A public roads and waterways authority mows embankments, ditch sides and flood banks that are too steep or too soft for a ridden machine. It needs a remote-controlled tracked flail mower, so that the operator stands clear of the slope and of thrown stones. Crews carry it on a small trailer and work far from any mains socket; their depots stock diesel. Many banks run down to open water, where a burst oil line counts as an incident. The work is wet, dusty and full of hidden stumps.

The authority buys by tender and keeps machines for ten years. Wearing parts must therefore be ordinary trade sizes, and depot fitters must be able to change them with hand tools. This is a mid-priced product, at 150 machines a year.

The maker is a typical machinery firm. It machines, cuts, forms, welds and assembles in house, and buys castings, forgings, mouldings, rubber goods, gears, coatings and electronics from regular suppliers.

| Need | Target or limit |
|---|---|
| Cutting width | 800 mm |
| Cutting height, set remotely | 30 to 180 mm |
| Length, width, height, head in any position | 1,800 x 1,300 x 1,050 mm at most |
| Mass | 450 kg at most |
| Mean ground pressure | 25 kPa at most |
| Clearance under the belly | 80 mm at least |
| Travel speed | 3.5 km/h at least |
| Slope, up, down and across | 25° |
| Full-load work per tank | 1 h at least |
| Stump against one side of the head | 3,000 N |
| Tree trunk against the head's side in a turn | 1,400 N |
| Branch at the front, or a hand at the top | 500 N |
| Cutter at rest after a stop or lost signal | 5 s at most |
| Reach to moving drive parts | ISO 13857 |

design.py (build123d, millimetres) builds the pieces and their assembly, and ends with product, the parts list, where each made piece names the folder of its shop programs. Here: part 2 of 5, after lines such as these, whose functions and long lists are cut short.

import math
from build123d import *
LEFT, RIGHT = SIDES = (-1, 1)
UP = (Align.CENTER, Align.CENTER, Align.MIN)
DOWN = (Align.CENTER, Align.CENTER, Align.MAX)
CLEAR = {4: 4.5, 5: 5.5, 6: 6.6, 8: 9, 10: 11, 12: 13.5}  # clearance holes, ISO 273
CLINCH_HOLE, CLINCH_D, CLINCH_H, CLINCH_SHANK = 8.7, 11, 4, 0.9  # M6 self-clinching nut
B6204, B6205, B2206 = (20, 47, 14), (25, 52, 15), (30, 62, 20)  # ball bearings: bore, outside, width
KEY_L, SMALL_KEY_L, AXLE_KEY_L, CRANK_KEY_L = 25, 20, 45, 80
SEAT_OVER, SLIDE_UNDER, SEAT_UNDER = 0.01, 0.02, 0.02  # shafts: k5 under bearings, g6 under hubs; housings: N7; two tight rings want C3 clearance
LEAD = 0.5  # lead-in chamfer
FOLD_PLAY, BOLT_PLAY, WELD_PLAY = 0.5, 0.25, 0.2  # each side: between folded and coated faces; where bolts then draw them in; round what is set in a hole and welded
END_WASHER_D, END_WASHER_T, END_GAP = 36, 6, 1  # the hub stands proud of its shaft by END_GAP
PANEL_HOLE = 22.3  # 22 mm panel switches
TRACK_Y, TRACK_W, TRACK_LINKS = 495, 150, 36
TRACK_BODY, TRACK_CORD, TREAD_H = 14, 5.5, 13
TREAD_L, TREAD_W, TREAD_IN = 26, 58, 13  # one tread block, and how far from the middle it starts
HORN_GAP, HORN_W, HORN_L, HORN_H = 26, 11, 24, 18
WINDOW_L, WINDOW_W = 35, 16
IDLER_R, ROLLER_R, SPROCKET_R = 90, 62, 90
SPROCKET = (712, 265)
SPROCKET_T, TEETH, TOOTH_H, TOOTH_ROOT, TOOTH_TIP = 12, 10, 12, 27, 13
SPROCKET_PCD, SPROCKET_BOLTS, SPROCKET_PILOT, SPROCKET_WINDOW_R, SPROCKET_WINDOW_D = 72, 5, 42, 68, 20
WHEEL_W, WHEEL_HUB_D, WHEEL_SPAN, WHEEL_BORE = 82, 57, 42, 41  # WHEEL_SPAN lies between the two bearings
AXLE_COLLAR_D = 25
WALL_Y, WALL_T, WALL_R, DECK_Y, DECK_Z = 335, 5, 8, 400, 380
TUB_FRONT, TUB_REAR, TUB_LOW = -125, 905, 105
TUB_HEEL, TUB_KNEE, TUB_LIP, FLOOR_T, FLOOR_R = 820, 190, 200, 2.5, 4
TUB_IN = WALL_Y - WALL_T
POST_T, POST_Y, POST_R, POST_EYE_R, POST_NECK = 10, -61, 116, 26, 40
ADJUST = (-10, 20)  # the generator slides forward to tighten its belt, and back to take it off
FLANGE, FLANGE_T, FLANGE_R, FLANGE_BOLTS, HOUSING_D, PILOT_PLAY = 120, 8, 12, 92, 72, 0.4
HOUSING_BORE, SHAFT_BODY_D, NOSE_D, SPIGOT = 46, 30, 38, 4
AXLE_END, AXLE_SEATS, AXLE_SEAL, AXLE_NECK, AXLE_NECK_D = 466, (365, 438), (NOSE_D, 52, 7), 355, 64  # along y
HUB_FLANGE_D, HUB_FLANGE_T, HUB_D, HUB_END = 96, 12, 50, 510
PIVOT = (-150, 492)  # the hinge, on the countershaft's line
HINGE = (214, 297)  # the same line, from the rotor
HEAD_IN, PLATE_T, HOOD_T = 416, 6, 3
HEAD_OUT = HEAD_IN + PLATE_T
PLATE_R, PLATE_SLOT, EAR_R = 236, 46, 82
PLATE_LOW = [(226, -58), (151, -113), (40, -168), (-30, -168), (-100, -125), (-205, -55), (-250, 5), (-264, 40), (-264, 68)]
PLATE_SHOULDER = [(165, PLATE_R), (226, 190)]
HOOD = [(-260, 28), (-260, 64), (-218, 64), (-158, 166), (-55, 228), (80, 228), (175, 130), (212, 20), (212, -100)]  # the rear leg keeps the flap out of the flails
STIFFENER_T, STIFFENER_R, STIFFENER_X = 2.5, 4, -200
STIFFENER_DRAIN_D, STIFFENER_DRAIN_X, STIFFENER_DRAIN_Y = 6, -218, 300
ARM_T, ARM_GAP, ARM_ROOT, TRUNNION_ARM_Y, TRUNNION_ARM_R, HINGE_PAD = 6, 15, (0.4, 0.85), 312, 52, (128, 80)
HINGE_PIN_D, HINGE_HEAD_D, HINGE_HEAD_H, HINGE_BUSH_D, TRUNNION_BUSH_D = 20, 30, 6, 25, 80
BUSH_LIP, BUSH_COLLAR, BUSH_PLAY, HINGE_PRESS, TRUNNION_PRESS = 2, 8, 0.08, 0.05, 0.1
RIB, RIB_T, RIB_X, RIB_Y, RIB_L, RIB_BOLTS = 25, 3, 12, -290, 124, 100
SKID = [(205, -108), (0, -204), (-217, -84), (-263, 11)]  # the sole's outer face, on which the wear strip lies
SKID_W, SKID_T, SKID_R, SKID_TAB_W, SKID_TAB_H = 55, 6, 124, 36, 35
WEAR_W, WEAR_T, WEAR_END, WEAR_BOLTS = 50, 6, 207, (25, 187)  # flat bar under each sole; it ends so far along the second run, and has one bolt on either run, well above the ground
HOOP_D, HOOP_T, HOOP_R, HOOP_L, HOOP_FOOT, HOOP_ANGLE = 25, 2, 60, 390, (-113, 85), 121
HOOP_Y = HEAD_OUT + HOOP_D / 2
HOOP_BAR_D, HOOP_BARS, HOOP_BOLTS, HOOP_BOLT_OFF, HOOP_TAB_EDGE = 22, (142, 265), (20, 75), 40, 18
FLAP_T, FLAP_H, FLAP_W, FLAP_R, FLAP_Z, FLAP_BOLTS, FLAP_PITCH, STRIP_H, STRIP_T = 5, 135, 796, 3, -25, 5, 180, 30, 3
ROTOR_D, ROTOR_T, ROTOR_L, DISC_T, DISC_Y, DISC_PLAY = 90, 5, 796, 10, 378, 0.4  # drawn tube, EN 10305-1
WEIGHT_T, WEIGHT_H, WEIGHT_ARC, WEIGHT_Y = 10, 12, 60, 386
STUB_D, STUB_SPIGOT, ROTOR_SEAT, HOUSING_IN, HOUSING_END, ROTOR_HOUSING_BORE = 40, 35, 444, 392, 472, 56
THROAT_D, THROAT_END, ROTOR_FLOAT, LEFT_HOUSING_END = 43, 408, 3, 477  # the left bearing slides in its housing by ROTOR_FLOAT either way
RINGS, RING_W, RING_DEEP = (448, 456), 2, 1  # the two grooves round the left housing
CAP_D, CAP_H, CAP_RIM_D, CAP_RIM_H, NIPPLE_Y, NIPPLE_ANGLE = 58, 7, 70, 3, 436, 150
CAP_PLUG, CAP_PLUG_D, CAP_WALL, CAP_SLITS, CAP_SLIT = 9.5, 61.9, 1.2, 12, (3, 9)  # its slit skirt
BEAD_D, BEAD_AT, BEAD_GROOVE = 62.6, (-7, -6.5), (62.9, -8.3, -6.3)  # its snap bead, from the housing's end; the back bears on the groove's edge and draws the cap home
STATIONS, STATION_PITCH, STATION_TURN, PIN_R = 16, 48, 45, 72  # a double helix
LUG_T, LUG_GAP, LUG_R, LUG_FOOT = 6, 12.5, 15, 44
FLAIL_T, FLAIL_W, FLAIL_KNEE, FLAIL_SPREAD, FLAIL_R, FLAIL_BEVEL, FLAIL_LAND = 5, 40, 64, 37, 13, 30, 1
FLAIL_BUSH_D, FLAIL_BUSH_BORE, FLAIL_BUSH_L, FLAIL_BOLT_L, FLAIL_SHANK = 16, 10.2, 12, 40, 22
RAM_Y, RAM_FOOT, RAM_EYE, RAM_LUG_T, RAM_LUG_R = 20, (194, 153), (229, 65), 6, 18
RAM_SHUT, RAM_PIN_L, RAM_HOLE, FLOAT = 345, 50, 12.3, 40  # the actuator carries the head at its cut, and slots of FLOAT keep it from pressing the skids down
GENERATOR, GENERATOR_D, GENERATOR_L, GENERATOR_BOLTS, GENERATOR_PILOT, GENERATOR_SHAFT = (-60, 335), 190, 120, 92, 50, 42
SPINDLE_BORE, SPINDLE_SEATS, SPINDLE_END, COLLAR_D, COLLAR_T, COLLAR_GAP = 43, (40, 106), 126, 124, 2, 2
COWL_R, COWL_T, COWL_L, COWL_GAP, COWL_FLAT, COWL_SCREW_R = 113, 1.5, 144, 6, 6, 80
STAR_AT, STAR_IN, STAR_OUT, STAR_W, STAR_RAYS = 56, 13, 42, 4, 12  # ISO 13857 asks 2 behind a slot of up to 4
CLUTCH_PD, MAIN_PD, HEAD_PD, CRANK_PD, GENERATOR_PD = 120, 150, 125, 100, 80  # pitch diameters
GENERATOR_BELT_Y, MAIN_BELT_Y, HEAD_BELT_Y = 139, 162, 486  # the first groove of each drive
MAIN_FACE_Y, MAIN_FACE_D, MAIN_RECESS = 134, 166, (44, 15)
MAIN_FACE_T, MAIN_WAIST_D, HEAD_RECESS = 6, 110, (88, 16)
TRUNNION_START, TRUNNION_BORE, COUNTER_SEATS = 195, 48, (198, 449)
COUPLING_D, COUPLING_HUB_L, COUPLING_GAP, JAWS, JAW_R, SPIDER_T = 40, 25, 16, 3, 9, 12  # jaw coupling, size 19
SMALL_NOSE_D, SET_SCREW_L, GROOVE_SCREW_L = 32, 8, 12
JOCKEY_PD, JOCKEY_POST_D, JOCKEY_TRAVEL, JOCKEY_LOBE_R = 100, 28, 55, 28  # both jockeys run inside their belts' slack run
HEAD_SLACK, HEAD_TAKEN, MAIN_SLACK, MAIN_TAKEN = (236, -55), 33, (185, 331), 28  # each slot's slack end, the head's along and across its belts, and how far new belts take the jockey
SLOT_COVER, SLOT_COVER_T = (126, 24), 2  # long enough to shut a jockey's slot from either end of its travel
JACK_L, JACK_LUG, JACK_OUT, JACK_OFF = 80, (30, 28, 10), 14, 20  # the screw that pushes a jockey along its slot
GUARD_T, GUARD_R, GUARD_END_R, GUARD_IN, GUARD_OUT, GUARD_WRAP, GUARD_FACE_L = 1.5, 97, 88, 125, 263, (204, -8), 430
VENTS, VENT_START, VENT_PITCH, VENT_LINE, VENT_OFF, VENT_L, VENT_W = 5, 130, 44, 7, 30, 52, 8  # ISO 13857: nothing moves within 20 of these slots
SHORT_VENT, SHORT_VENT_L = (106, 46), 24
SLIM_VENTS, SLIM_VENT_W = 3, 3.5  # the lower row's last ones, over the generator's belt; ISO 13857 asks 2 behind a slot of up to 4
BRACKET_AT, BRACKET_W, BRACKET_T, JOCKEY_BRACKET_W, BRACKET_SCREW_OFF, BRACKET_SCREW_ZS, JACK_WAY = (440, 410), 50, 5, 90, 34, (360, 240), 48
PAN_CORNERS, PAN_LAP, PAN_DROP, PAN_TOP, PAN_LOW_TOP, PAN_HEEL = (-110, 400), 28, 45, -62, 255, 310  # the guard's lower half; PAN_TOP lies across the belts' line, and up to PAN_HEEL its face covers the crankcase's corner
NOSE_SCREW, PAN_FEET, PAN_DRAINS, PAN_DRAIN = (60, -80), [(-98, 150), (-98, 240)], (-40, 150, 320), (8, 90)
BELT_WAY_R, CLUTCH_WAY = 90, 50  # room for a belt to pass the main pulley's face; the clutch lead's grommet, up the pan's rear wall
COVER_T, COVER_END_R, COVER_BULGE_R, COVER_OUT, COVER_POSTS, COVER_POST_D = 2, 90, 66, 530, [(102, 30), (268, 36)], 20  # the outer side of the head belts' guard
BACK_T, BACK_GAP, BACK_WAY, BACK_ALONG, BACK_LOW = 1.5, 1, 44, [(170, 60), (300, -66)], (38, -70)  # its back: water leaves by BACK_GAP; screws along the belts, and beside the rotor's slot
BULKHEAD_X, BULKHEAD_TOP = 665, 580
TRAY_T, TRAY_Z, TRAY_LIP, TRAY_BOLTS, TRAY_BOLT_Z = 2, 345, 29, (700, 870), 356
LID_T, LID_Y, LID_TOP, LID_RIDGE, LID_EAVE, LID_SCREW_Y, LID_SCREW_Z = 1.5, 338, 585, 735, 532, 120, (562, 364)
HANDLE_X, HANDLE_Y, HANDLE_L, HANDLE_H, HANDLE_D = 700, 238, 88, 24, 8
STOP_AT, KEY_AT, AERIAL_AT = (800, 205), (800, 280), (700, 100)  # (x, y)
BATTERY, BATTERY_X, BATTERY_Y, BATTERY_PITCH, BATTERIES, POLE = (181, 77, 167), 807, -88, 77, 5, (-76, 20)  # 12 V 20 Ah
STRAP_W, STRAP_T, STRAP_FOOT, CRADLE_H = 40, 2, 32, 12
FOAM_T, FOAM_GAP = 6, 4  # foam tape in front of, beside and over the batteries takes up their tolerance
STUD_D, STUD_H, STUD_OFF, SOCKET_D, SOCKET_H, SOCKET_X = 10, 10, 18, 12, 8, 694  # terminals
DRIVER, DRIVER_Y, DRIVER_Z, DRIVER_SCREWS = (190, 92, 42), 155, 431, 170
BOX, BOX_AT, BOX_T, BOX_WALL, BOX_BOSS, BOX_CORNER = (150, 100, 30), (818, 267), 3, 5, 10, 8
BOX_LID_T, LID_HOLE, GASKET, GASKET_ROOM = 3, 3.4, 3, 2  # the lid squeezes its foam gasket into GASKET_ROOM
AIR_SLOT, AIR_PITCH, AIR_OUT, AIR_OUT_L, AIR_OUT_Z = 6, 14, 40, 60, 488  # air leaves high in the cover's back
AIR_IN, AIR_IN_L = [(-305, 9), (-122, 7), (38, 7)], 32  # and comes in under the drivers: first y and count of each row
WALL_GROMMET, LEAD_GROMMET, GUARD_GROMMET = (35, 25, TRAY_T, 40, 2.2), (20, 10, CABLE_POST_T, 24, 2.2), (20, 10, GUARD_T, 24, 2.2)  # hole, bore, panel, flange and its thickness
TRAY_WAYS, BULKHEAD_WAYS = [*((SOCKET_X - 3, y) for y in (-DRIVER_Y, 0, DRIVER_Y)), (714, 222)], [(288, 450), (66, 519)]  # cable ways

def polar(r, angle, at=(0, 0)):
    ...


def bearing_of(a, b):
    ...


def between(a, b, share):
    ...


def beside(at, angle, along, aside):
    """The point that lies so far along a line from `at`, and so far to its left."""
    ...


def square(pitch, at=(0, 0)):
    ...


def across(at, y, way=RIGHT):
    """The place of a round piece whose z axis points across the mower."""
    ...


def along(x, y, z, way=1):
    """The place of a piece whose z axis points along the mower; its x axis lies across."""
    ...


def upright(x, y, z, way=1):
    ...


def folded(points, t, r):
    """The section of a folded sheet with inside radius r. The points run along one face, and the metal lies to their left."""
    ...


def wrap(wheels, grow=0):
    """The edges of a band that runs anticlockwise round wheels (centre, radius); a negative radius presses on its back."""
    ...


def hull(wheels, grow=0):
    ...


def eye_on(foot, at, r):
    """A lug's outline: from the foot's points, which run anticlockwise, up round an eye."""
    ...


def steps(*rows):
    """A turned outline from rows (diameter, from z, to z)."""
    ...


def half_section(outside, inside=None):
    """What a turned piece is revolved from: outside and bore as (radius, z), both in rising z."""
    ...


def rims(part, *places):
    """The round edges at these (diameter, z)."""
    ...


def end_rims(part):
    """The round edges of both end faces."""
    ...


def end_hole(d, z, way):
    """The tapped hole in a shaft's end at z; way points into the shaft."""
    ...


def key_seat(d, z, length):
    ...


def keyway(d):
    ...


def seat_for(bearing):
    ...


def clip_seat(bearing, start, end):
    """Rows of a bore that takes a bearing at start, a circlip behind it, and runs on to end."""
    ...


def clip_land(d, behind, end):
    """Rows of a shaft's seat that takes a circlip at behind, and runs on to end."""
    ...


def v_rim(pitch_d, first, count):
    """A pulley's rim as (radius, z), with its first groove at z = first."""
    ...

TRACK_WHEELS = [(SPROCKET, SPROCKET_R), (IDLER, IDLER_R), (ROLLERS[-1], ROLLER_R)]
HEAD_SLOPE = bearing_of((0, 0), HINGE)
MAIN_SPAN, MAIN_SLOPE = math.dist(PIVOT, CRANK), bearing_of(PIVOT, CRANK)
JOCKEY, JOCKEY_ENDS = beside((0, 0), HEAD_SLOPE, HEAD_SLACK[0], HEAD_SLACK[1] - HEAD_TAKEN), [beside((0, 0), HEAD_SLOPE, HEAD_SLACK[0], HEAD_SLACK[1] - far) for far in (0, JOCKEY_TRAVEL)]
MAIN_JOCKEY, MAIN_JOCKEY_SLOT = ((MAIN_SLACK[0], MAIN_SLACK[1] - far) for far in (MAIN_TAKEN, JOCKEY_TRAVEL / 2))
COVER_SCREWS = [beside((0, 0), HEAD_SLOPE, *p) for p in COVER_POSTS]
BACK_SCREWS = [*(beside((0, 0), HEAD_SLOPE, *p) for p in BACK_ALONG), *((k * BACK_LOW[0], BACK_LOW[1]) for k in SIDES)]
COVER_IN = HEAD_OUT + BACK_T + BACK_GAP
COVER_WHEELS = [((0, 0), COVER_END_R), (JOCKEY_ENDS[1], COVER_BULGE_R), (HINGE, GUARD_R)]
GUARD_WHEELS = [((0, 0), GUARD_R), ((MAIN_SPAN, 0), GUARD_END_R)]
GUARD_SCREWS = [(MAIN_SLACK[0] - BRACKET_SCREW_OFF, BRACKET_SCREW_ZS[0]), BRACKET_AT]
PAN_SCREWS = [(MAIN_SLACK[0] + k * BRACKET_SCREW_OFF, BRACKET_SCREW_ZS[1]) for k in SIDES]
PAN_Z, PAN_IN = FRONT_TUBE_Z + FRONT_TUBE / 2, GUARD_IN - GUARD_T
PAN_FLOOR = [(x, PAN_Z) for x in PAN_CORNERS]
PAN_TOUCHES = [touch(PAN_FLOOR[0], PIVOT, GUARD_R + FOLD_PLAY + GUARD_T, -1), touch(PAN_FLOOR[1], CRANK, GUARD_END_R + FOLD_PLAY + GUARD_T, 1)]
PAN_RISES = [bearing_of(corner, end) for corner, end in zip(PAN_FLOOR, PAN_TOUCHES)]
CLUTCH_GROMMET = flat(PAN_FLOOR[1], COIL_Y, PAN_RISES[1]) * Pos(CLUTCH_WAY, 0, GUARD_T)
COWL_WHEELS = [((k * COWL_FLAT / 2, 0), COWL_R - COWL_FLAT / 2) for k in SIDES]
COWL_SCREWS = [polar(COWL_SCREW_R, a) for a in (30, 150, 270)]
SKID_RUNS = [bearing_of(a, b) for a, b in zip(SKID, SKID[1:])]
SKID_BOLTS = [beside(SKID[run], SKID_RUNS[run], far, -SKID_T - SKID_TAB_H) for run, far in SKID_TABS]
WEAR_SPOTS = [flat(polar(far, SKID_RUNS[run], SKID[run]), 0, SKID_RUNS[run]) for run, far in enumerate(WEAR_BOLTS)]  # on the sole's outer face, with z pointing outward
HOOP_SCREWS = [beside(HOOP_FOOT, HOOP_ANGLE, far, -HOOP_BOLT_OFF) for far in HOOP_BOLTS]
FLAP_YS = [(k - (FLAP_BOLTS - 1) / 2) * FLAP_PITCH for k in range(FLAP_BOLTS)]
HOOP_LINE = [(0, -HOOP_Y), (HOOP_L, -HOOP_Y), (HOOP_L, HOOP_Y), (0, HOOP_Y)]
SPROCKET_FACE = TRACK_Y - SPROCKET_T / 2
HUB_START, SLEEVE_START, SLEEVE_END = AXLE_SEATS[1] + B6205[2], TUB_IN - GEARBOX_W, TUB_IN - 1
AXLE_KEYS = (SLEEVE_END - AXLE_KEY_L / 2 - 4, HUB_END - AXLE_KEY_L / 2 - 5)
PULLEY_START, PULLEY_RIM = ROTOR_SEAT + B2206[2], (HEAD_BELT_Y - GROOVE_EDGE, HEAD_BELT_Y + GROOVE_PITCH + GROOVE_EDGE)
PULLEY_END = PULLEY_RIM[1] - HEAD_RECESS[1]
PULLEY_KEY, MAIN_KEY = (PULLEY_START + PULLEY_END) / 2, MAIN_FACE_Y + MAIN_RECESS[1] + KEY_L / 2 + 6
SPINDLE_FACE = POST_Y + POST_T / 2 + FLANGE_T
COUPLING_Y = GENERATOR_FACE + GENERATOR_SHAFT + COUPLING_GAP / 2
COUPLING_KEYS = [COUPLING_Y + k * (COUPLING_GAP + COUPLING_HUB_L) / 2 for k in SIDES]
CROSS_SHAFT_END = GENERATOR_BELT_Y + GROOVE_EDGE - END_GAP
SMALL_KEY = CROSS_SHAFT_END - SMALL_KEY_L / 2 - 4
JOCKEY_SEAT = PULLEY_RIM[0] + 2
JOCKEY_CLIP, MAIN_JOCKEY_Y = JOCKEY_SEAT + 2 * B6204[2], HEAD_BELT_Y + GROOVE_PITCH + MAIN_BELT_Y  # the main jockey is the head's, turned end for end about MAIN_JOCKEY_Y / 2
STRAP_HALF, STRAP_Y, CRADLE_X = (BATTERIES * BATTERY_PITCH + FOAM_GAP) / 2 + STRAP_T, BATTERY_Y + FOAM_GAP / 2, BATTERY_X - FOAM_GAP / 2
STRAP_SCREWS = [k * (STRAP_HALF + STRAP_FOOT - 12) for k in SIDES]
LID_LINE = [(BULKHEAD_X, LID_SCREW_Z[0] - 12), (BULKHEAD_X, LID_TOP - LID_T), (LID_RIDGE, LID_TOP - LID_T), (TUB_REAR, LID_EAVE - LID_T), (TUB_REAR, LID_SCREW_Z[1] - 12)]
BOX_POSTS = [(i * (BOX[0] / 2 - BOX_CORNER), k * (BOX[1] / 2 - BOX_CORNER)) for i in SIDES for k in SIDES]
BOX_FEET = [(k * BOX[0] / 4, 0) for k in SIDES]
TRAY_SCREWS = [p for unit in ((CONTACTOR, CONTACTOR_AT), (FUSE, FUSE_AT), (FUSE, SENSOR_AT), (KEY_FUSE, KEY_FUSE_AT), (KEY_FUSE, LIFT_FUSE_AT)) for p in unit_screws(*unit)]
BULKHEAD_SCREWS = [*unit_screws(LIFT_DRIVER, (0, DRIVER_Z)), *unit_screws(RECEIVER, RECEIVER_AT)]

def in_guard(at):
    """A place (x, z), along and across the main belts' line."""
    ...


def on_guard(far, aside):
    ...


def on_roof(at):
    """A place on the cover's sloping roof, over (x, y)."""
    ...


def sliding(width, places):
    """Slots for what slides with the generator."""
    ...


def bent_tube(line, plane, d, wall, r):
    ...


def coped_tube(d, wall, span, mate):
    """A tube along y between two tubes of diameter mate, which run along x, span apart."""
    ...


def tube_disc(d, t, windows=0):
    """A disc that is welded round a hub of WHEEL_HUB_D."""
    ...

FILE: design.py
def make_bearing_flange():
    with BuildPart() as flange:
        with BuildSketch():
            RectangleRounded(FLANGE, FLANGE, FLANGE_R)
            Circle((HOUSING_D + 0.2) / 2, mode=Mode.SUBTRACT)
            with Locations(*square(FLANGE_BOLTS)):
                Circle(CLEAR[10] / 2, mode=Mode.SUBTRACT)
        extrude(amount=FLANGE_T)
    return flange.part


# The turned pieces from here on have z = 0 on the mower's middle plane, so that their z is the size along y.
def make_axle_housing():
    """Its inner end is the gearbox's spigot."""
    start = TUB_IN - SPIGOT
    with BuildPart() as housing:
        bore = steps((HOUSING_BORE, start, AXLE_SEATS[0]), (seat_for(B6205), AXLE_SEATS[0]), *clip_seat(B6205, AXLE_SEATS[1], AXLE_END))
        revolve(half_section(steps((HOUSING_D, start, AXLE_NECK), (AXLE_NECK_D, AXLE_NECK + HOUSING_D - AXLE_NECK_D, AXLE_END)), bore), Axis.Z)
        chamfer(end_rims(housing), LEAD)
    return housing.part


def make_sprocket_axle():
    """Its bearings alone locate it; the keyed inner end slides in the gearbox's hollow shaft."""
    d, _, w = B6205
    seat, slide = d + SEAT_OVER, d - SLIDE_UNDER
    with BuildPart() as axle:
        rows = [(slide, SLEEVE_START + END_GAP, AXLE_SEATS[0]), (seat, AXLE_SEATS[0], AXLE_SEATS[0] + w), (SHAFT_BODY_D, AXLE_SEATS[0] + w, AXLE_SEATS[1]), (seat, AXLE_SEATS[1], HUB_START), (slide, HUB_START, HUB_END - END_GAP)]
        revolve(half_section(steps(*rows)), Axis.Z)
        chamfer(end_rims(axle), LEAD)
        add([*(key_seat(d, z, AXLE_KEY_L) for z in AXLE_KEYS), end_hole(10, HUB_END - END_GAP, -1)], mode=Mode.SUBTRACT)
    return axle.part


def make_sprocket_hub():
    back = SPROCKET_FACE - HUB_FLANGE_T
    with BuildPart() as hub:
        rows = [(NOSE_D, HUB_START, AXLE_END + 2), (HUB_D, AXLE_END + 2, back), (HUB_FLANGE_D, back, SPROCKET_FACE), (SPROCKET_PILOT - 0.3, SPROCKET_FACE, HUB_END)]
        revolve(half_section(steps(*rows), steps((B6205[0], HUB_START, HUB_END))), Axis.Z)
        chamfer(end_rims(hub), LEAD)
        add(keyway(B6205[0]), mode=Mode.SUBTRACT)
        with Locations((0, 0, SPROCKET_FACE)):
            with PolarLocations(SPROCKET_PCD / 2, SPROCKET_BOLTS):
                Hole(10 / 2, HUB_FLANGE_T)  # M10
    return hub.part


def make_sprocket():
    root, tip = SPROCKET_R - 2, SPROCKET_R + TOOTH_H
    with BuildPart() as sprocket:
        with BuildSketch():
            Circle(SPROCKET_R)
            with PolarLocations(0, TEETH):
                Polygon((root, -TOOTH_ROOT / 2), (tip, -TOOTH_TIP / 2), (tip, TOOTH_TIP / 2), (root, TOOTH_ROOT / 2), align=None)
            Circle(SPROCKET_PILOT / 2, mode=Mode.SUBTRACT)
            with PolarLocations(SPROCKET_PCD / 2, SPROCKET_BOLTS):
                Circle(CLEAR[10] / 2, mode=Mode.SUBTRACT)
            with PolarLocations(SPROCKET_WINDOW_R, SPROCKET_BOLTS, 360 / TEETH):
                Circle(SPROCKET_WINDOW_D / 2, mode=Mode.SUBTRACT)
        extrude(amount=SPROCKET_T)
    return sprocket.part


def make_end_washer():
    with BuildPart() as washer:
        Cylinder(END_WASHER_D / 2, END_WASHER_T, align=UP)
        Hole(CLEAR[10] / 2)
    return washer.part


def make_track():
    """Bought: rubber round steel cords, with a window between two horns at each link."""
    edges = wrap(TRACK_WHEELS, TRACK_CORD)
    pitch = sum(e.length for e in edges) / TRACK_LINKS
    first = math.radians(-bearing_of(SPROCKET, tuple(edges[0] @ 0)) % (360 / TEETH)) * (SPROCKET_R + TRACK_CORD)

    def link(k, depth):  # a plane at this depth from the track's inner face, its z pointing outward
        far = (first + k * pitch) % (TRACK_LINKS * pitch)
        for edge in edges:
            if far <= edge.length:
                p, way = edge @ (far / edge.length), edge % (far / edge.length)
                return Plane((p.X, 0, p.Y), (way.X, 0, way.Y), (way.Y, 0, -way.X)).offset(depth - TRACK_CORD)
            far -= edge.length

    with BuildPart() as tread:
        with BuildSketch():
            Rectangle(TREAD_L + 6, TREAD_W + 3)
        with BuildSketch(Plane.XY.offset(TREAD_H + 3)):
            Rectangle(TREAD_L - 10, TREAD_W - 12)
        loft()
    with BuildPart() as horn:
        with BuildSketch(Plane.XZ):
            Trapezoid(HORN_L, HORN_H + 2, 75, align=(Align.CENTER, Align.MIN), rotation=180)
        extrude(amount=HORN_W / 2, both=True)
    with BuildPart() as track:
        with BuildSketch(Plane.XZ):
            add(hull(TRACK_WHEELS, TRACK_BODY))
            add(hull(TRACK_WHEELS), mode=Mode.SUBTRACT)
        extrude(amount=TRACK_W / 2, both=True)
        with Locations(*(link(k + side / 4, TRACK_BODY - 3).location * Pos(0, side * (TREAD_IN + TREAD_W / 2), 0) for k in range(TRACK_LINKS) for side in SIDES)):
            add(tread.part)
        with Locations(*(link(k + 0.5, 2).location * Pos(0, side * (HORN_GAP + HORN_W) / 2, 0) for k in range(TRACK_LINKS) for side in SIDES)):
            add(horn.part)
        with Locations(*(link(k, TRACK_BODY / 2).location for k in range(TRACK_LINKS))):
            Box(WINDOW_L, WINDOW_W, 2 * TRACK_BODY, mode=Mode.SUBTRACT)
        split(bisect_by=Plane.XY)  # the blocks flatten on the ground
    return track.part


# ---------------------------------------------------------------- head
def side_plate(driven):
    brow = (-math.sqrt(PLATE_R**2 - PLATE_LOW[-1][1] ** 2), PLATE_LOW[-1][1])
    with BuildPart() as plate:
        with BuildSketch(Plane.XZ):
            with BuildLine():
                Polyline((0, PLATE_R), *PLATE_SHOULDER, *PLATE_LOW, brow)
                RadiusArc(brow, (0, PLATE_R), PLATE_R)
            make_face()
            if driven:  # the ear that carries the countershaft, and the lobe for the jockey
                add(hull([((0, 0), EAR_R), (HINGE, EAR_R)]))
                add(hull([(JOCKEY_ENDS[0], 2 * JOCKEY_LOBE_R), (JOCKEY_ENDS[1], JOCKEY_LOBE_R)]))
            Rectangle(PLATE_SLOT, PLATE_R, align=(Align.CENTER, Align.MAX), mode=Mode.SUBTRACT)  # the rotor goes in from below
            for at in [(0, 0), HINGE][: 1 + driven]:  # the trunnion takes its line from its bored arm, and its flange is clamped where it lies
                with Locations(at):
                    Circle((HOUSING_D + PILOT_PLAY) / 2, mode=Mode.SUBTRACT)
                with Locations(*square(FLANGE_BOLTS, at)):
                    Circle(CLEAR[10] / 2, mode=Mode.SUBTRACT)
            with Locations(*SKID_BOLTS, *HOOP_SCREWS, *COVER_SCREWS * driven):
                Circle(CLEAR[10] / 2, mode=Mode.SUBTRACT)
            if driven:
                with Locations(between(*JOCKEY_ENDS, 0.5)):  # takes belts from 1135 to 1176 long
                    SlotCenterToCenter(JOCKEY_TRAVEL, CLEAR[10], rotation=HEAD_SLOPE + 90, mode=Mode.SUBTRACT)
                with Locations(*BACK_SCREWS):
                    Circle(6 / 2, mode=Mode.SUBTRACT)  # M6
        extrude(amount=PLATE_T / 2, both=True)
    return plate.part


def make_left_plate():
    return side_plate(False)


def make_right_plate():
    return side_plate(True)


def make_hood():
    with BuildPart() as hood:
        with BuildSketch(Plane.XZ):
            add(folded(HOOD[::-1], HOOD_T, HOOD_T))
        extrude(amount=HEAD_IN, both=True)
        with Locations(*(along(HOOD[-1][0], y, FLAP_Z) for y in FLAP_YS), *(upright(RIB_X + k * RIB_BOLTS / 2, RIB_Y, HOOD[4][1]) for k in SIDES)):
            Hole(CLEAR[8] / 2, HOOD_T)
    return hood.part


def make_hood_stiffener():
    """Closes the hood's nose into a box, so that a stump at one skid doesn't twist the head. It is welded all round."""
    (lip, low), slope = HOOD[0], bearing_of(*HOOD[2:4])
    inside = beside(HOOD[2], slope, 0, -HOOD_T)
    top = inside[1] + (STIFFENER_X - STIFFENER_T - inside[0]) * math.tan(math.radians(slope))
    with BuildPart() as stiffener:
        with BuildSketch(Plane.XZ):
            add(folded([(lip + HOOD_T, low), (STIFFENER_X, low), (STIFFENER_X, top)], STIFFENER_T, STIFFENER_R))
        extrude(amount=HEAD_IN, both=True)
        with Locations(*((STIFFENER_DRAIN_X, side * STIFFENER_DRAIN_Y, low) for side in SIDES)):
            Hole(STIFFENER_DRAIN_D / 2)  # they vent and drain the box
    return stiffener.part


def make_hood_rib():
    with BuildPart() as rib:
        with BuildSketch(Plane.YZ):
            add(folded([(-RIB / 2, 0), (RIB / 2 + 2 * RIB_T, 0), (RIB / 2 + 2 * RIB_T, RIB - RIB_T)], RIB_T, RIB_T))
        extrude(amount=RIB_L / 2, both=True)
        with GridLocations(RIB_BOLTS, 0, 2, 1):
            Hole(CLEAR[8] / 2)
    return rib.part


def hood_arm(root, face, eye, r, hole, t, pad=0, slot=0):
    """A plate that stands on one face of the hood, or on a pad there, and ends in an eye, which a slot may draw out rearward."""
    ends, end = HOOD[face : face + 2], (eye[0] + slot, eye[1])
    with BuildPart() as arm:
        with BuildSketch(Plane.XZ):
            add(eye_on([beside(between(*ends, share), bearing_of(*ends), 0, pad) for share in root], end, r))
            with Locations(between(eye, end, 0.5)):
                if slot:
                    SlotCenterToCenter(slot, hole, mode=Mode.SUBTRACT)
                else:
                    Circle(hole / 2, mode=Mode.SUBTRACT)
        extrude(amount=t / 2, both=True)
    return arm.part


def make_hinge_pad():
    """Leads a sideways knock from the hinge arms into the hood's two folds."""
    with BuildPart() as pad:
        with BuildSketch():
            RectangleRounded(*HINGE_PAD, FLANGE_R)
        extrude(amount=ARM_T)
    return pad.part


def make_hinge_arm():
    return hood_arm(ARM_ROOT, 5, HINGE, POST_EYE_R, HINGE_PIN_D, ARM_T, pad=ARM_T)


def make_trunnion_arm():
    return hood_arm((0.05, 0.95), 5, HINGE, TRUNNION_ARM_R, HOUSING_D, ARM_T)


def make_ram_lug():
    return hood_arm((0.1, 0.95), 6, RAM_EYE, RAM_LUG_R, RAM_HOLE, RAM_LUG_T, slot=FLOAT)


def make_hinge_pin():
    half = ARM_GAP / 2 + ARM_T
    with BuildPart() as pin:
        revolve(half_section(steps((HINGE_HEAD_D, -half - HINGE_HEAD_H, -half), (HINGE_PIN_D - BUSH_PLAY, -half, half - 0.2))), Axis.Z)
        chamfer(end_rims(pin), LEAD)
        Hole(10 / 2)  # M10
    return pin.part


def make_skid_sole():
    with BuildPart() as sole:
        with BuildSketch(Plane.XZ):
            add(folded(SKID[::-1], SKID_T, SKID_R - SKID_T))
        extrude(amount=SKID_W / 2, both=True)
        with Locations(*WEAR_SPOTS):
            Hole(CLEAR[8] / 2, SKID_T)
    return sole.part


def make_wear_strip():
    """Flat bar, bent round the sole and bolted on, so that a depot can make and change it."""
    with BuildPart() as strip:
        with BuildSketch(Plane.XZ):
            add(folded([*SKID[:2], polar(WEAR_END, SKID_RUNS[1], SKID[1])], WEAR_T, SKID_R))
        extrude(amount=WEAR_W / 2, both=True)
        with Locations(*(spot * Pos(0, 0, WEAR_T) for spot in WEAR_SPOTS)):
            Hole(CLEAR[8] / 2, WEAR_T)
    return strip.part


def make_skid_tab():
    with BuildPart() as tab:
        with BuildSketch(Plane.XZ):
            add(eye_on([(-SKID_TAB_W / 2, -SKID_TAB_H), (SKID_TAB_W / 2, -SKID_TAB_H)], (0, 0), SKID_TAB_W / 2))
            Circle(CLEAR[10] / 2, mode=Mode.SUBTRACT)
        extrude(amount=SKID_T / 2, both=True)
    return tab.part


def make_front_hoop():
    return bent_tube(HOOP_LINE, Plane.XY, HOOP_D, HOOP_T, HOOP_R)


def make_hoop_bar():
    return coped_tube(HOOP_BAR_D, HOOP_T, 2 * HOOP_Y, HOOP_D)


def make_hoop_tab():
    """Lies on the side plate and against the hoop's leg, which runs along x."""
    near = math.sqrt((HOOP_D / 2) ** 2 - (HOOP_D / 2 - PLATE_T) ** 2)
    with BuildPart() as tab:
        with BuildSketch(Plane.XZ) as outline:
            with Locations((HOOP_BOLTS[0] - HOOP_TAB_EDGE, -near)):
                Rectangle(HOOP_BOLTS[1] - HOOP_BOLTS[0] + 2 * HOOP_TAB_EDGE, HOOP_BOLT_OFF + HOOP_TAB_EDGE - near, align=(Align.MIN, Align.MAX))
            fillet(outline.vertices().group_by(Axis.Y)[0], FLANGE_R)
            with Locations(*((far, -HOOP_BOLT_OFF) for far in HOOP_BOLTS)):
                Circle(CLEAR[10] / 2, mode=Mode.SUBTRACT)
        extrude(amount=PLATE_T / 2, both=True)
    return tab.part


def flap_strip(height, t):
    """A strip along the hood's rear edge, with its row of holes on y = 0."""
    with BuildPart() as strip:
        with BuildSketch():
            with Locations((0, STRIP_H / 2)):
                RectangleRounded(FLAP_W, height, FLAP_R, align=(Align.CENTER, Align.MAX))
            with Locations(*((y, 0) for y in FLAP_YS)):
                Circle(CLEAR[8] / 2, mode=Mode.SUBTRACT)
        extrude(amount=t)
    return strip.part


def make_rear_flap():
    return flap_strip(FLAP_H, FLAP_T)


def make_flap_strip():
    return flap_strip(STRIP_H, STRIP_T)


def make_rotor_tube():
    with BuildPart() as tube:
        Cylinder(ROTOR_D / 2, ROTOR_L)
        Hole(ROTOR_D / 2 - ROTOR_T)
    return tube.part


def make_rotor_disc():
    with BuildPart() as disc:
        Cylinder((ROTOR_D - DISC_PLAY) / 2 - ROTOR_T, DISC_T, align=UP)
        Hole((STUB_SPIGOT + 0.2) / 2)
    return disc.part


def make_balance_weight():
    """Two lie on each end of the tube. Set opposite they cancel; on the balancing machine they are moved toward the light side, and welded."""
    with BuildPart() as weight:
        with BuildSketch():
            Circle(ROTOR_D / 2 + WEIGHT_H)
            Circle(ROTOR_D / 2, mode=Mode.SUBTRACT)
            Polygon((0, 0), *(polar(ROTOR_D, k * WEIGHT_ARC / 2) for k in SIDES), align=None, mode=Mode.INTERSECT)
        extrude(amount=WEIGHT_T / 2, both=True)
    return weight.part


def rotor_stub(driven):
    """Both bearings are pressed on; the pulley holds the right one, and a circlip the left."""
    d, neck = B2206[0], ROTOR_SEAT - 6
    with BuildPart() as stub:
        rows = [(STUB_SPIGOT, DISC_Y - 8, DISC_Y + DISC_T), (STUB_D, DISC_Y + DISC_T, neck), (STUB_SPIGOT + 2, neck, ROTOR_SEAT), (d + SEAT_OVER, ROTOR_SEAT)]
        rows += [(d + SEAT_OVER, PULLEY_START - 0.5), (B6205[0] - SLIDE_UNDER, PULLEY_START - 0.5, PULLEY_END - END_GAP)] if driven else clip_land(d, PULLEY_START, PULLEY_START + 5)
        revolve(half_section(steps(*rows)), Axis.Z)
        chamfer(end_rims(stub) + rims(stub, (STUB_D, neck)), LEAD)
        if driven:
            add([key_seat(B6205[0], PULLEY_KEY, KEY_L), end_hole(10, PULLEY_END - END_GAP, -1)], mode=Mode.SUBTRACT)
    return stub.part


def make_left_stub():
    return rotor_stub(False)


def make_drive_stub():
    return rotor_stub(True)


def make_flail_lug():
    with BuildPart() as lug:
        with BuildSketch(Plane.XZ):
            add(eye_on([(ROTOR_D / 3, LUG_FOOT / 2), (ROTOR_D / 3, -LUG_FOOT / 2)], (PIN_R, 0), LUG_R))
            Circle(ROTOR_D / 2, mode=Mode.SUBTRACT)
            with Locations((PIN_R, 0)):
                Circle(10.4 / 2, mode=Mode.SUBTRACT)
        extrude(amount=LUG_T / 2, both=True)
    return lug.part


def make_flail_bush():
    with BuildPart() as part:
        Cylinder(FLAIL_BUSH_D / 2, FLAIL_BUSH_L)
        Hole(FLAIL_BUSH_BORE / 2)
        chamfer(part.edges().filter_by(GeomType.CIRCLE).group_by(SortBy.RADIUS)[-1], LEAD)
    return part.part

def make_flail():
    """One half of a Y flail, ground on both edges so that it serves either side and can be turned round."""
    with BuildPart() as flail:
        with BuildSketch(Plane.XZ):
            add(folded([(-FLAIL_W / 2, 0), (FLAIL_KNEE, 0), (FLAIL_KNEE + FLAIL_SPREAD, FLAIL_SPREAD)], FLAIL_T, FLAIL_R))
        extrude(amount=FLAIL_W / 2, both=True)
        with BuildSketch():
            Rectangle(FLAIL_W / 2, FLAIL_W, align=(Align.MAX, Align.CENTER))
            Circle(FLAIL_W / 2, mode=Mode.SUBTRACT)
            Circle((FLAIL_BUSH_D + 0.5) / 2)
        extrude(amount=FLAIL_T, mode=Mode.SUBTRACT)
        rise, run = FLAIL_T - FLAIL_LAND, (FLAIL_T - FLAIL_LAND) / math.tan(math.radians(FLAIL_BEVEL))
        with BuildSketch(Plane((FLAIL_KNEE, 0, 0), x_dir=(0, 1, 0), z_dir=(1, 0, 1))):
            Polygon((FLAIL_W / 2 - run, 0), (FLAIL_W / 2, 0), (FLAIL_W / 2, rise), align=None)
            mirror(about=Plane.YZ)
        extrude(amount=2 * FLAIL_SPREAD, both=True, mode=Mode.SUBTRACT)
    return flail.part


def rotor_housing(outside, shoulder, seat):
    """Its inner end reaches into the rotor tube, so that grass can't wind round the stub, and grease purges the gap at its throat."""
    with BuildPart() as housing:
        revolve(half_section(steps(*outside), steps((THROAT_D, HOUSING_IN, THROAT_END), (ROTOR_HOUSING_BORE, THROAT_END, shoulder), (seat[0][0], shoulder), *seat)), Axis.Z)
        chamfer(end_rims(housing), LEAD)
        with Locations(Rot(0, 0, NIPPLE_ANGLE) * along(HOUSING_D / 2, 0, NIPPLE_Y)):
            Hole(6 / 2, HOUSING_D / 4)  # M6, for the grease nipple
    return housing.part


def make_rotor_housing():
    """The right one, which locates the rotor."""
    return rotor_housing([(HOUSING_D, HOUSING_IN, HOUSING_END)], ROTOR_SEAT, clip_seat(B2206, ROTOR_SEAT, HOUSING_END))


def make_floating_housing():
    """The left one: the bearing's outer ring slides in an H7 seat."""
    seat, near, far = B2206[1] + SEAT_OVER, *(LEFT_HOUSING_END + z for z in BEAD_GROOVE[1:])
    rings = [row for z in RINGS for row in ((HOUSING_D, z), (HOUSING_D - 2 * RING_DEEP, z, z + RING_W), (HOUSING_D, z + RING_W))]
    return rotor_housing([(HOUSING_D, HOUSING_IN), *rings, (HOUSING_D, LEFT_HOUSING_END)], ROTOR_SEAT - ROTOR_FLOAT, [(seat, near), (BEAD_GROOVE[0], near, far), (seat, far, LEFT_HOUSING_END)])


def make_bearing_cap():
    """Twelve thin fingers carry the bead, whose back slopes at 45 degrees; a blade under the rim's chamfer prises it off."""
    with BuildPart() as cap:
        outside = steps((CAP_PLUG_D - 1, -CAP_PLUG), (BEAD_D, *BEAD_AT), (CAP_PLUG_D, BEAD_AT[1] + (BEAD_D - CAP_PLUG_D) / 2, 0), (CAP_RIM_D, 0, CAP_RIM_H), (CAP_D, CAP_RIM_H, CAP_H))
        revolve(half_section(outside, steps((CAP_PLUG_D - 2 * CAP_WALL, -CAP_PLUG, 0), (0, 0, CAP_H))), Axis.Z)
        chamfer(rims(cap, (CAP_D, CAP_H), (CAP_RIM_D, 0)), 1.5)
        with Locations((0, 0, -CAP_PLUG)):
            with PolarLocations(CAP_PLUG_D / 2, CAP_SLITS, 180 / CAP_SLITS):
                Box(4 * CAP_WALL, *CAP_SLIT, align=UP, mode=Mode.SUBTRACT)
    return cap.part


# ---------------------------------------------------------------- belt drives
def make_trunnion():
    """The countershaft's housing, on which the head also swings."""
    floor = COUNTER_SEATS[0] + B6205[2] + 1
    with BuildPart() as tube:  # the inner bearing floats in an H7 seat
        bore = steps((B6205[1] + SEAT_OVER, TRUNNION_START, floor), (TRUNNION_BORE, floor, COUNTER_SEATS[1]), (seat_for(B6205), COUNTER_SEATS[1]), *clip_seat(B6205, COUNTER_SEATS[1], HOUSING_END))
        revolve(half_section(steps((HOUSING_D - BUSH_PLAY, TRUNNION_START, HOUSING_END)), bore), Axis.Z)
        chamfer(end_rims(tube), LEAD)
    return tube.part


def make_countershaft():
    d, _, w = B6205
    seat, slide, start, end = d + SEAT_OVER, d - SLIDE_UNDER, MAIN_FACE_Y + MAIN_RECESS[1] + END_GAP, PULLEY_END - END_GAP
    near, far = COUNTER_SEATS
    with BuildPart() as shaft:
        revolve(half_section(steps((slide, start, near), (seat, near, near + w), (SHAFT_BODY_D, near + w, far), (seat, far, far + w), (slide, far + w, end))), Axis.Z)
        chamfer(end_rims(shaft), LEAD)
        add([key_seat(d, MAIN_KEY, KEY_L), key_seat(d, PULLEY_KEY, KEY_L), end_hole(10, start, 1), end_hole(10, end, -1)], mode=Mode.SUBTRACT)
    return shaft.part


def pulley(outside, bore, start=None, end=None):
    """start, end: a recess (diameter, depth) in that face."""
    low, top = outside[0][1], outside[-1][1]
    hub = (low + start[1] if start else low, top - end[1] if end else top)
    rows = [*([(start[0], low, hub[0])] if start else []), (bore, *hub), *([(end[0], hub[1], top)] if end else [])]
    with BuildPart() as part:
        revolve(half_section(outside, steps(*rows)), Axis.Z)
        chamfer(end_rims(part), LEAD)
        add(keyway(bore), mode=Mode.SUBTRACT)
    return part.part


def make_main_pulley():
    rim = v_rim(MAIN_PD, MAIN_BELT_Y, 2)
    face = steps((MAIN_FACE_D, MAIN_FACE_Y, MAIN_FACE_Y + MAIN_FACE_T), (MAIN_WAIST_D, MAIN_FACE_Y + MAIN_FACE_T, rim[0][1]))
    return pulley(face + rim + steps((NOSE_D, rim[-1][1], COUNTER_SEATS[0])), B6205[0], start=MAIN_RECESS)


def make_head_pulley():
    """Washer and bolt lie sunk in its face, well clear of the cover."""
    return pulley(steps((NOSE_D, PULLEY_START, PULLEY_RIM[0])) + v_rim(HEAD_PD, HEAD_BELT_Y, 2), B6205[0], end=HEAD_RECESS)


def make_crank_pulley():
    return pulley(v_rim(CRANK_PD, GENERATOR_BELT_Y, 1), B6205[0])


def make_generator_pulley():
    """Its nose stops on the spindle's bearing. Nothing stands out of its other face, which the main belts pass at every setting of their jockey."""
    rim = v_rim(GENERATOR_PD, GENERATOR_BELT_Y, 1)
    with BuildPart() as part:
        add(pulley(steps((SMALL_NOSE_D, SPINDLE_SEATS[1] + B6204[2], rim[0][1])) + rim, B6204[0]))
        with Locations(along(GENERATOR_PD / 2, 0, GENERATOR_BELT_Y)):
            Hole(5 / 2, GENERATOR_PD / 2)  # M5 set screw, through the groove's floor onto the key
    return part.part


def make_spindle_tube():
    """Shuts in the coupling and the cross shaft, and carries the belt's pull on two bearings."""
    with BuildPart() as tube:
        bore = steps((SPINDLE_BORE, SPINDLE_FACE, SPINDLE_SEATS[0]), (seat_for(B6204), SPINDLE_SEATS[0]), *clip_seat(B6204, SPINDLE_SEATS[1], SPINDLE_END))
        revolve(half_section(steps((WHEEL_HUB_D, SPINDLE_FACE, SPINDLE_END)), bore), Axis.Z)
        chamfer(end_rims(tube), LEAD)
    return tube.part


def make_spindle_flange():
    """Takes the generator's spigot, so that both shafts stay in line as they slide."""
    with BuildPart() as flange:
        with BuildSketch(Plane.XZ):
            RectangleRounded(FLANGE, FLANGE, FLANGE_R)
            Circle(GENERATOR_PILOT / 2, mode=Mode.SUBTRACT)
            with Locations(*square(GENERATOR_BOLTS)):
                Circle(CLEAR[8] / 2, mode=Mode.SUBTRACT)
        extrude(amount=FLANGE_T / 2, both=True)
    return flange.part


def make_spindle_collar():
    """Covers the guard's notch wherever the generator is set."""
    return tube_disc(COLLAR_D, COLLAR_T)


def make_cross_shaft():
    d, _, w = B6204
    seat, slide, (near, far) = d + SEAT_OVER, d - SLIDE_UNDER, SPINDLE_SEATS
    with BuildPart() as shaft:
        rows = [(slide, COUPLING_Y + COUPLING_GAP / 2, near), (seat, near, near + w), (AXLE_COLLAR_D, near + w, far), (seat, far, far + w), (slide, far + w, CROSS_SHAFT_END)]
        revolve(half_section(steps(*rows)), Axis.Z)
        chamfer(end_rims(shaft), LEAD)
        add([key_seat(d, z, SMALL_KEY_L) for z in (COUPLING_KEYS[1], SMALL_KEY)], mode=Mode.SUBTRACT)
    return shaft.part


def make_jockey():
    with BuildPart() as jockey:
        bore = steps((WHEEL_BORE, PULLEY_RIM[0], JOCKEY_SEAT), (seat_for(B6204), JOCKEY_SEAT), *clip_seat(B6204, JOCKEY_SEAT + B6204[2], PULLEY_RIM[1]))
        revolve(half_section(v_rim(JOCKEY_PD, HEAD_BELT_Y, 2), bore), Axis.Z)
        chamfer(end_rims(jockey), LEAD)
    return jockey.part


def jockey_post(foot):
    d = B6204[0]
    with BuildPart() as post:
        revolve(half_section(steps((JOCKEY_POST_D, foot, JOCKEY_SEAT), (d + SEAT_OVER, JOCKEY_SEAT), *clip_land(d, JOCKEY_CLIP, JOCKEY_CLIP + 4))), Axis.Z)
        chamfer(end_rims(post), LEAD)
        add(end_hole(10, foot, 1), mode=Mode.SUBTRACT)
    return post.part


def make_jockey_post():
    return jockey_post(HEAD_OUT)


def make_long_jockey_post():
    return jockey_post(MAIN_JOCKEY_Y - GUARD_OUT)


def make_slot_cover():
    """Lies under a jockey's bolt and shuts the slot wherever the jockey is set. The main jockey's is turned aside while belts go on."""
    with BuildPart() as cover:
        with BuildSketch(Plane.XZ):
            SlotOverall(*SLOT_COVER)
            Circle(CLEAR[10] / 2, mode=Mode.SUBTRACT)
        extrude(amount=SLOT_COVER_T / 2, both=True)
    return cover.part


def make_cover_post():
    end = COVER_OUT - COVER_T
    with BuildPart() as post:
        revolve(half_section(steps((COVER_POST_D, HEAD_OUT, end))), Axis.Z)
        chamfer(end_rims(post), LEAD)
        add([end_hole(10, HEAD_OUT, 1), end_hole(10, end, -1)], mode=Mode.SUBTRACT)
    return post.part


def band(wheels, t, width, gap):
    """A strip rolled round wheels, less the polygon gap."""
    with BuildPart() as part:
        with BuildSketch(Plane.XZ):
            add(hull(wheels))
            add(hull(wheels, -t), mode=Mode.SUBTRACT)
            Polygon(*gap, align=None, mode=Mode.SUBTRACT)
        extrude(amount=width / 2, both=True)
    return part.part


def seam(wheels):
    """The gap that the weld of a closed band fills, in the middle of its lower run."""
    run = wrap(wheels)[1]
    return [beside(tuple(run @ 0.5), bearing_of((0, 0), tuple(run % 0.5)), *p) for p in ((-0.25, -5), (0.25, -5), (0.25, 5), (-0.25, 5))]


def make_cover_band():
    return band(COVER_WHEELS, COVER_T, COVER_OUT - COVER_IN, seam(COVER_WHEELS))


def make_cover_face():
    with BuildPart() as face:
        with BuildSketch(Plane.XZ):
            add(hull(COVER_WHEELS, -COVER_T))
            with Locations(*COVER_SCREWS):
                Circle(CLEAR[10] / 2, mode=Mode.SUBTRACT)
        extrude(amount=COVER_T / 2, both=True)
    return face.part


def make_cover_back():
    """Lies on the right plate, and shuts the cover where that plate ends and where the rotor's slot runs through it."""
    with BuildPart() as back:
        with BuildSketch(Plane.XZ):
            add(hull(COVER_WHEELS))
            with Locations((0, 0), HINGE):
                RectangleRounded(FLANGE + 2 * BACK_GAP, FLANGE + 2 * BACK_GAP, FLANGE_R + BACK_GAP, mode=Mode.SUBTRACT)
            with Locations(*COVER_SCREWS):
                Circle(COVER_POST_D / 2 + BACK_GAP, mode=Mode.SUBTRACT)
            with Locations(*BACK_SCREWS):
                Circle(CLEAR[6] / 2, mode=Mode.SUBTRACT)
            add(hull([(at, BACK_WAY / 2) for at in (polar(HEAD_SLACK[0], HEAD_SLOPE), JOCKEY_ENDS[1])]), mode=Mode.SUBTRACT)  # round the jockey's post and jack screw
        extrude(amount=BACK_T / 2, both=True)
    return back.part


def make_guard_band():
    end = (MAIN_SPAN, 0)
    gap = [(0, 0), polar(2 * GUARD_R, GUARD_WRAP[0]), (0, -2 * GUARD_R), (MAIN_SPAN + 2 * GUARD_R, -2 * GUARD_R), polar(2 * GUARD_R, GUARD_WRAP[1], end), end]
    return band(GUARD_WHEELS, GUARD_T, GUARD_OUT - GUARD_IN, gap)


def make_guard_face():
    with BuildPart() as face:
        with BuildSketch(Plane.XZ):
            add(hull(GUARD_WHEELS, -GUARD_T))
            Rectangle(2 * GUARD_FACE_L, 2 * GUARD_R, mode=Mode.INTERSECT)
            with Locations(NOSE_SCREW):
                Circle(CLINCH_HOLE / 2, mode=Mode.SUBTRACT)
            for side in SIDES:
                for k in range(VENTS):
                    with Locations((VENT_START + k * VENT_PITCH, VENT_LINE + side * VENT_OFF)):
                        SlotOverall(VENT_L, SLIM_VENT_W if side < 0 and k >= VENTS - SLIM_VENTS else VENT_W, rotation=side * 45, mode=Mode.SUBTRACT)
                with Locations((SHORT_VENT[0], VENT_LINE + side * SHORT_VENT[1])):
                    SlotOverall(SHORT_VENT_L, VENT_W, rotation=side * 45, mode=Mode.SUBTRACT)
        extrude(amount=GUARD_T / 2, both=True)
    return face.part


def make_guard_back():
    with BuildPart() as back:
        with BuildSketch(Plane.XZ):
            add(hull(GUARD_WHEELS, -GUARD_T))
            for (far, aside), width in (((0, 0), HOUSING_D + 8), (in_guard((MAIN_SLACK[0], MAIN_SLACK[1] + JACK_OFF)), JACK_WAY)):  # it drops over the trunnion and the jockey's lug
                with Locations((far, aside - GUARD_R)):
                    SlotCenterToCenter(2 * GUARD_R, width, rotation=90, mode=Mode.SUBTRACT)
            with Locations(*map(in_guard, GUARD_SCREWS)):
                Circle(CLINCH_HOLE / 2, mode=Mode.SUBTRACT)
        extrude(amount=GUARD_T / 2, both=True)
    return back.part


# The guard's lower half, the pan, shuts in the generator's belt, the main jockey and the clutch
def make_pan_band():
    front, rear = (polar(PAN_LAP, rise, end) for rise, end in zip(PAN_RISES, PAN_TOUCHES))
    with BuildPart() as strip:
        with BuildSketch(Plane.XZ.offset(-GUARD_OUT)):
            add(folded([front, *PAN_FLOOR, rear], GUARD_T, GUARD_T))
        extrude(amount=GUARD_OUT - PAN_IN)
        with BuildSketch(Plane.XY.offset(PAN_Z)):
            with Locations(*PAN_FEET):
                Circle(CLEAR[6] / 2)
            with Locations(*((x, (PAN_IN + GUARD_OUT) / 2) for x in PAN_DRAINS)):
                SlotOverall(PAN_DRAIN[1], PAN_DRAIN[0], rotation=90)
        extrude(amount=GUARD_T, mode=Mode.SUBTRACT)
        with Locations(CLUTCH_GROMMET):
            Hole(GUARD_GROMMET[0] / 2, 2 * GUARD_T)
    return strip.part


def pan_side(rear_drop, *top):
    """What fills the pan's band up to PAN_DROP below where its front meets the guard and rear_drop below where its rear does, by way of the points top."""
    front, rear = (beside(end, rise, -drop, k * GUARD_T) for end, rise, drop, k in zip(PAN_TOUCHES, PAN_RISES, (PAN_DROP, rear_drop), SIDES))
    corners = [(x - k * GUARD_T * math.tan(math.radians(min(rise, 180 - rise) / 2)), z + GUARD_T) for (x, z), rise, k in zip(PAN_FLOOR, PAN_RISES, SIDES)]
    with BuildSketch() as side:
        Polygon(front, *corners, rear, *top, align=None)
        fillet(side.vertices().group_by(Axis.Y)[0], GUARD_T)
    return side.sketch


def make_pan_face():
    """Laps the guard's face, and runs on low beside the crankcase."""
    step = on_guard(GUARD_FACE_L, PAN_TOP)
    with BuildPart() as face:
        with BuildSketch(Plane.XZ):
            add(pan_side((PAN_TOUCHES[1][1] - PAN_LOW_TOP) / math.sin(math.radians(PAN_RISES[1])), (PAN_HEEL, PAN_LOW_TOP), step, on_guard(0, PAN_TOP)))
            with Locations(PIVOT):
                Circle(BELT_WAY_R, mode=Mode.SUBTRACT)
            with Locations(on_guard(*NOSE_SCREW)):
                Circle(CLEAR[6] / 2, mode=Mode.SUBTRACT)
            add(sliding(WHEEL_HUB_D + 2, [GENERATOR]), mode=Mode.SUBTRACT)
            with Locations((GENERATOR[0] + sum(ADJUST) / 2, GENERATOR[1])):  # the spindle drops in from above
                Rectangle(ADJUST[1] - ADJUST[0] + WHEEL_HUB_D + 2, GUARD_R, align=(Align.CENTER, Align.MIN), mode=Mode.SUBTRACT)
        extrude(amount=GUARD_T / 2, both=True)
    return face.part


def make_pan_back():
    """Butts against the guard's back, with a tongue that shuts its notch under the trunnion."""
    with BuildPart() as back:
        with BuildSketch(Plane.XZ):
            add(pan_side(PAN_DROP))
            add(hull([(on_guard(*at), r) for at, r in GUARD_WHEELS], FOLD_PLAY), mode=Mode.SUBTRACT)
            with Locations(on_guard(0, -HOUSING_D / 3)):
                Rectangle(HOUSING_D + 6, GUARD_R + 2 - HOUSING_D / 3, rotation=MAIN_SLOPE, align=(Align.CENTER, Align.MAX))
            with Locations(PIVOT):
                Circle(HOUSING_D / 2 + 3, mode=Mode.SUBTRACT)
            with Locations(MAIN_JOCKEY_SLOT):
                SlotCenterToCenter(JOCKEY_TRAVEL, JOCKEY_POST_D + 4, rotation=90, mode=Mode.SUBTRACT)
            with Locations(*PAN_SCREWS):
                Circle(CLINCH_HOLE / 2, mode=Mode.SUBTRACT)
        extrude(amount=GUARD_T / 2, both=True)
    return back.part


def make_cowl_band():
    return band(COWL_WHEELS, COWL_T, COWL_L, seam(COWL_WHEELS))


def make_cowl_face():
    with BuildPart() as face:
        with BuildSketch(Plane.XZ):
            add(hull(COWL_WHEELS, -COWL_T))
            with PolarLocations(STAR_AT, len(COWL_SCREWS), 90):
                with PolarLocations((STAR_IN + STAR_OUT) / 2, STAR_RAYS):
                    SlotOverall(STAR_OUT - STAR_IN, STAR_W, mode=Mode.SUBTRACT)
            with Locations(*COWL_SCREWS):
                Circle(CLEAR[6] / 2, mode=Mode.SUBTRACT)
        extrude(amount=COWL_T / 2, both=True)
    return face.part


# ---------------------------------------------------------------- rear enclosure
def make_tray():
    """The battery tray, with the bulkhead folded up from its front edge."""
    low, rear, start, half = TRAY_Z - TRAY_T, TUB_REAR - FLOOR_T - 1, BULKHEAD_X + 12, TUB_IN - BOLT_PLAY
    with BuildPart() as tray:
        with BuildSketch(Plane.XZ):
            add(folded([(BULKHEAD_X, BULKHEAD_TOP), (BULKHEAD_X, low), (rear - TRAY_T, low), (rear - TRAY_T, low - 20)], TRAY_T, TRAY_T))
        extrude(amount=TUB_IN - 4 * TRAY_T, both=True)
        with BuildSketch(Plane.YZ.offset(start)):
            add(folded([(-half, TRAY_Z + TRAY_LIP), (-half, low), (half, low), (half, TRAY_Z + TRAY_LIP)], TRAY_T, TRAY_T))
        extrude(amount=rear - 12 - start)
        with BuildSketch(Plane.YZ.offset(BULKHEAD_X)):
            with Locations((0, BULKHEAD_TOP)):
                Rectangle(2 * LID_Y - 2, BULKHEAD_TOP - DECK_Z - 2, align=(Align.CENTER, Align.MAX))
        extrude(amount=TRAY_T)
        with BuildSketch(Plane.YZ.offset(BULKHEAD_X)):
            with Locations(*((k * LID_SCREW_Y, LID_SCREW_Z[0]) for k in SIDES)):
                Circle(CLINCH_HOLE / 2)
            with Locations(*((i * DRIVER_Y + k * DRIVER_SCREWS / 2, DRIVER_Z) for i in SIDES for k in SIDES)):
                Circle(CLEAR[6] / 2)
            with Locations(*BULKHEAD_SCREWS):
                Circle(CLEAR[5] / 2)
            with Locations(*BULKHEAD_WAYS):
                Circle(WALL_GROMMET[0] / 2)
        extrude(amount=TRAY_T, mode=Mode.SUBTRACT)
        with BuildSketch(Plane.XY.offset(low)):
            with Locations(*((BATTERY_X, STRAP_Y + y) for y in STRAP_SCREWS)):
                Circle(CLINCH_HOLE / 2)
            with Locations(*TRAY_SCREWS, *((BOX_AT[0] + x, BOX_AT[1] + y) for x, y in BOX_FEET)):
                Circle(CLEAR[5] / 2)
            with Locations(*TRAY_WAYS):
                Circle(WALL_GROMMET[0] / 2)
            with Locations(*((SOCKET_X, first + k * AIR_PITCH) for first, count in AIR_IN for k in range(count))):
                SlotOverall(AIR_IN_L, AIR_SLOT)
        extrude(amount=TRAY_T, mode=Mode.SUBTRACT)
        with Locations(*(across((x, TRAY_BOLT_Z), side * half, side) for x in TRAY_BOLTS for side in SIDES)):
            Hole(CLEAR[8] / 2, TRAY_T)
    return tray.part


def make_battery_strap():
    top = BATTERY[2] + FOAM_GAP + 2 * STRAP_T
    with BuildPart() as strap:
        with BuildSketch(Plane.YZ):
            half = [(STRAP_HALF + STRAP_FOOT, STRAP_T), (STRAP_HALF, STRAP_T), (STRAP_HALF, top)]
            add(folded(half + [(-y, z) for y, z in half[::-1]], STRAP_T, STRAP_T))
        extrude(amount=STRAP_W / 2, both=True)
        with Locations(*((0, y, STRAP_T) for y in STRAP_SCREWS)):
            Hole(CLEAR[6] / 2, STRAP_T)
    return strap.part


def make_battery_cradle():
    half = (BATTERY[0] + FOAM_GAP) / 2 + STRAP_T
    with BuildPart() as cradle:
        with BuildSketch(Plane.XZ):
            add(folded([(-half, CRADLE_H), (-half, 0), (half, 0), (half, CRADLE_H)], STRAP_T, STRAP_T))
        extrude(amount=STRAP_HALF - 4 * STRAP_T, both=True)
        with BuildSketch():
            RectangleRounded(BATTERY[0] - 2 * STRAP_FOOT, 2 * STRAP_HALF - 2 * STRAP_FOOT, FLANGE_R)
        extrude(amount=STRAP_T, mode=Mode.SUBTRACT)
    return cradle.part


def make_rear_cover():
    with BuildPart() as cover:
        with BuildSketch(Plane.XZ):
            add(folded(LID_LINE, LID_T, LID_T))
        extrude(amount=LID_Y, both=True)
        with Locations(*(along(BULKHEAD_X, k * LID_SCREW_Y, LID_SCREW_Z[0]) for k in SIDES), *(along(TUB_REAR, k * LID_SCREW_Y, LID_SCREW_Z[1]) for k in SIDES), (*AERIAL_AT, LID_TOP)):
            Hole(CLEAR[6] / 2, LID_T)
        with Locations(*((HANDLE_X, i * HANDLE_Y + k * HANDLE_L / 2, LID_TOP) for i in SIDES for k in SIDES)):
            Hole(CLEAR[5] / 2, LID_T)
        with Locations(on_roof(STOP_AT), on_roof(KEY_AT)):
            Hole(PANEL_HOLE / 2, 2 * LID_T)
        with BuildSketch(Plane.YZ.offset(TUB_REAR)):
            with Locations((0, AIR_OUT_Z)):
                with GridLocations(AIR_PITCH, 0, AIR_OUT, 1):
                    SlotOverall(AIR_OUT_L, AIR_SLOT, rotation=90)
        extrude(amount=LID_T, mode=Mode.SUBTRACT)
    return cover.part


def make_cover_side():
    with BuildPart() as side:
        with BuildSketch(Plane.XZ):
            Polygon((BULKHEAD_X - LID_T, DECK_Z + 1), (TUB_REAR + LID_T, DECK_Z + 1), (TUB_REAR + LID_T, LID_EAVE - 0.5), (LID_RIDGE, LID_TOP), (BULKHEAD_X - LID_T, LID_TOP), align=None)
        extrude(amount=LID_T / 2, both=True)
    return side.part


def make_control_box():
    with BuildPart() as box:
        with BuildSketch():
            RectangleRounded(*BOX[:2], BOX_CORNER)
        extrude(amount=BOX[2])
        with BuildSketch(Plane.XY.offset(BOX_T)):
            RectangleRounded(BOX[0] - 2 * BOX_WALL, BOX[1] - 2 * BOX_WALL, BOX_CORNER - BOX_WALL)
            with Locations(*BOX_POSTS):
                RectangleRounded(BOX_BOSS, BOX_BOSS, 2, mode=Mode.SUBTRACT)
        extrude(amount=BOX[2], mode=Mode.SUBTRACT)
        with Locations((0, 0, BOX[2] - GASKET_ROOM)):
            add(make_box_gasket(), mode=Mode.SUBTRACT)
        with Locations(*((*p, BOX[2]) for p in BOX_POSTS)):
            Cylinder(2.3 / 2, 12, align=DOWN, mode=Mode.SUBTRACT)  # pilots for 2.9 tapping screws
        with Locations(*BOX_FEET):
            Hole(CLEAR[5] / 2)
    return box.part
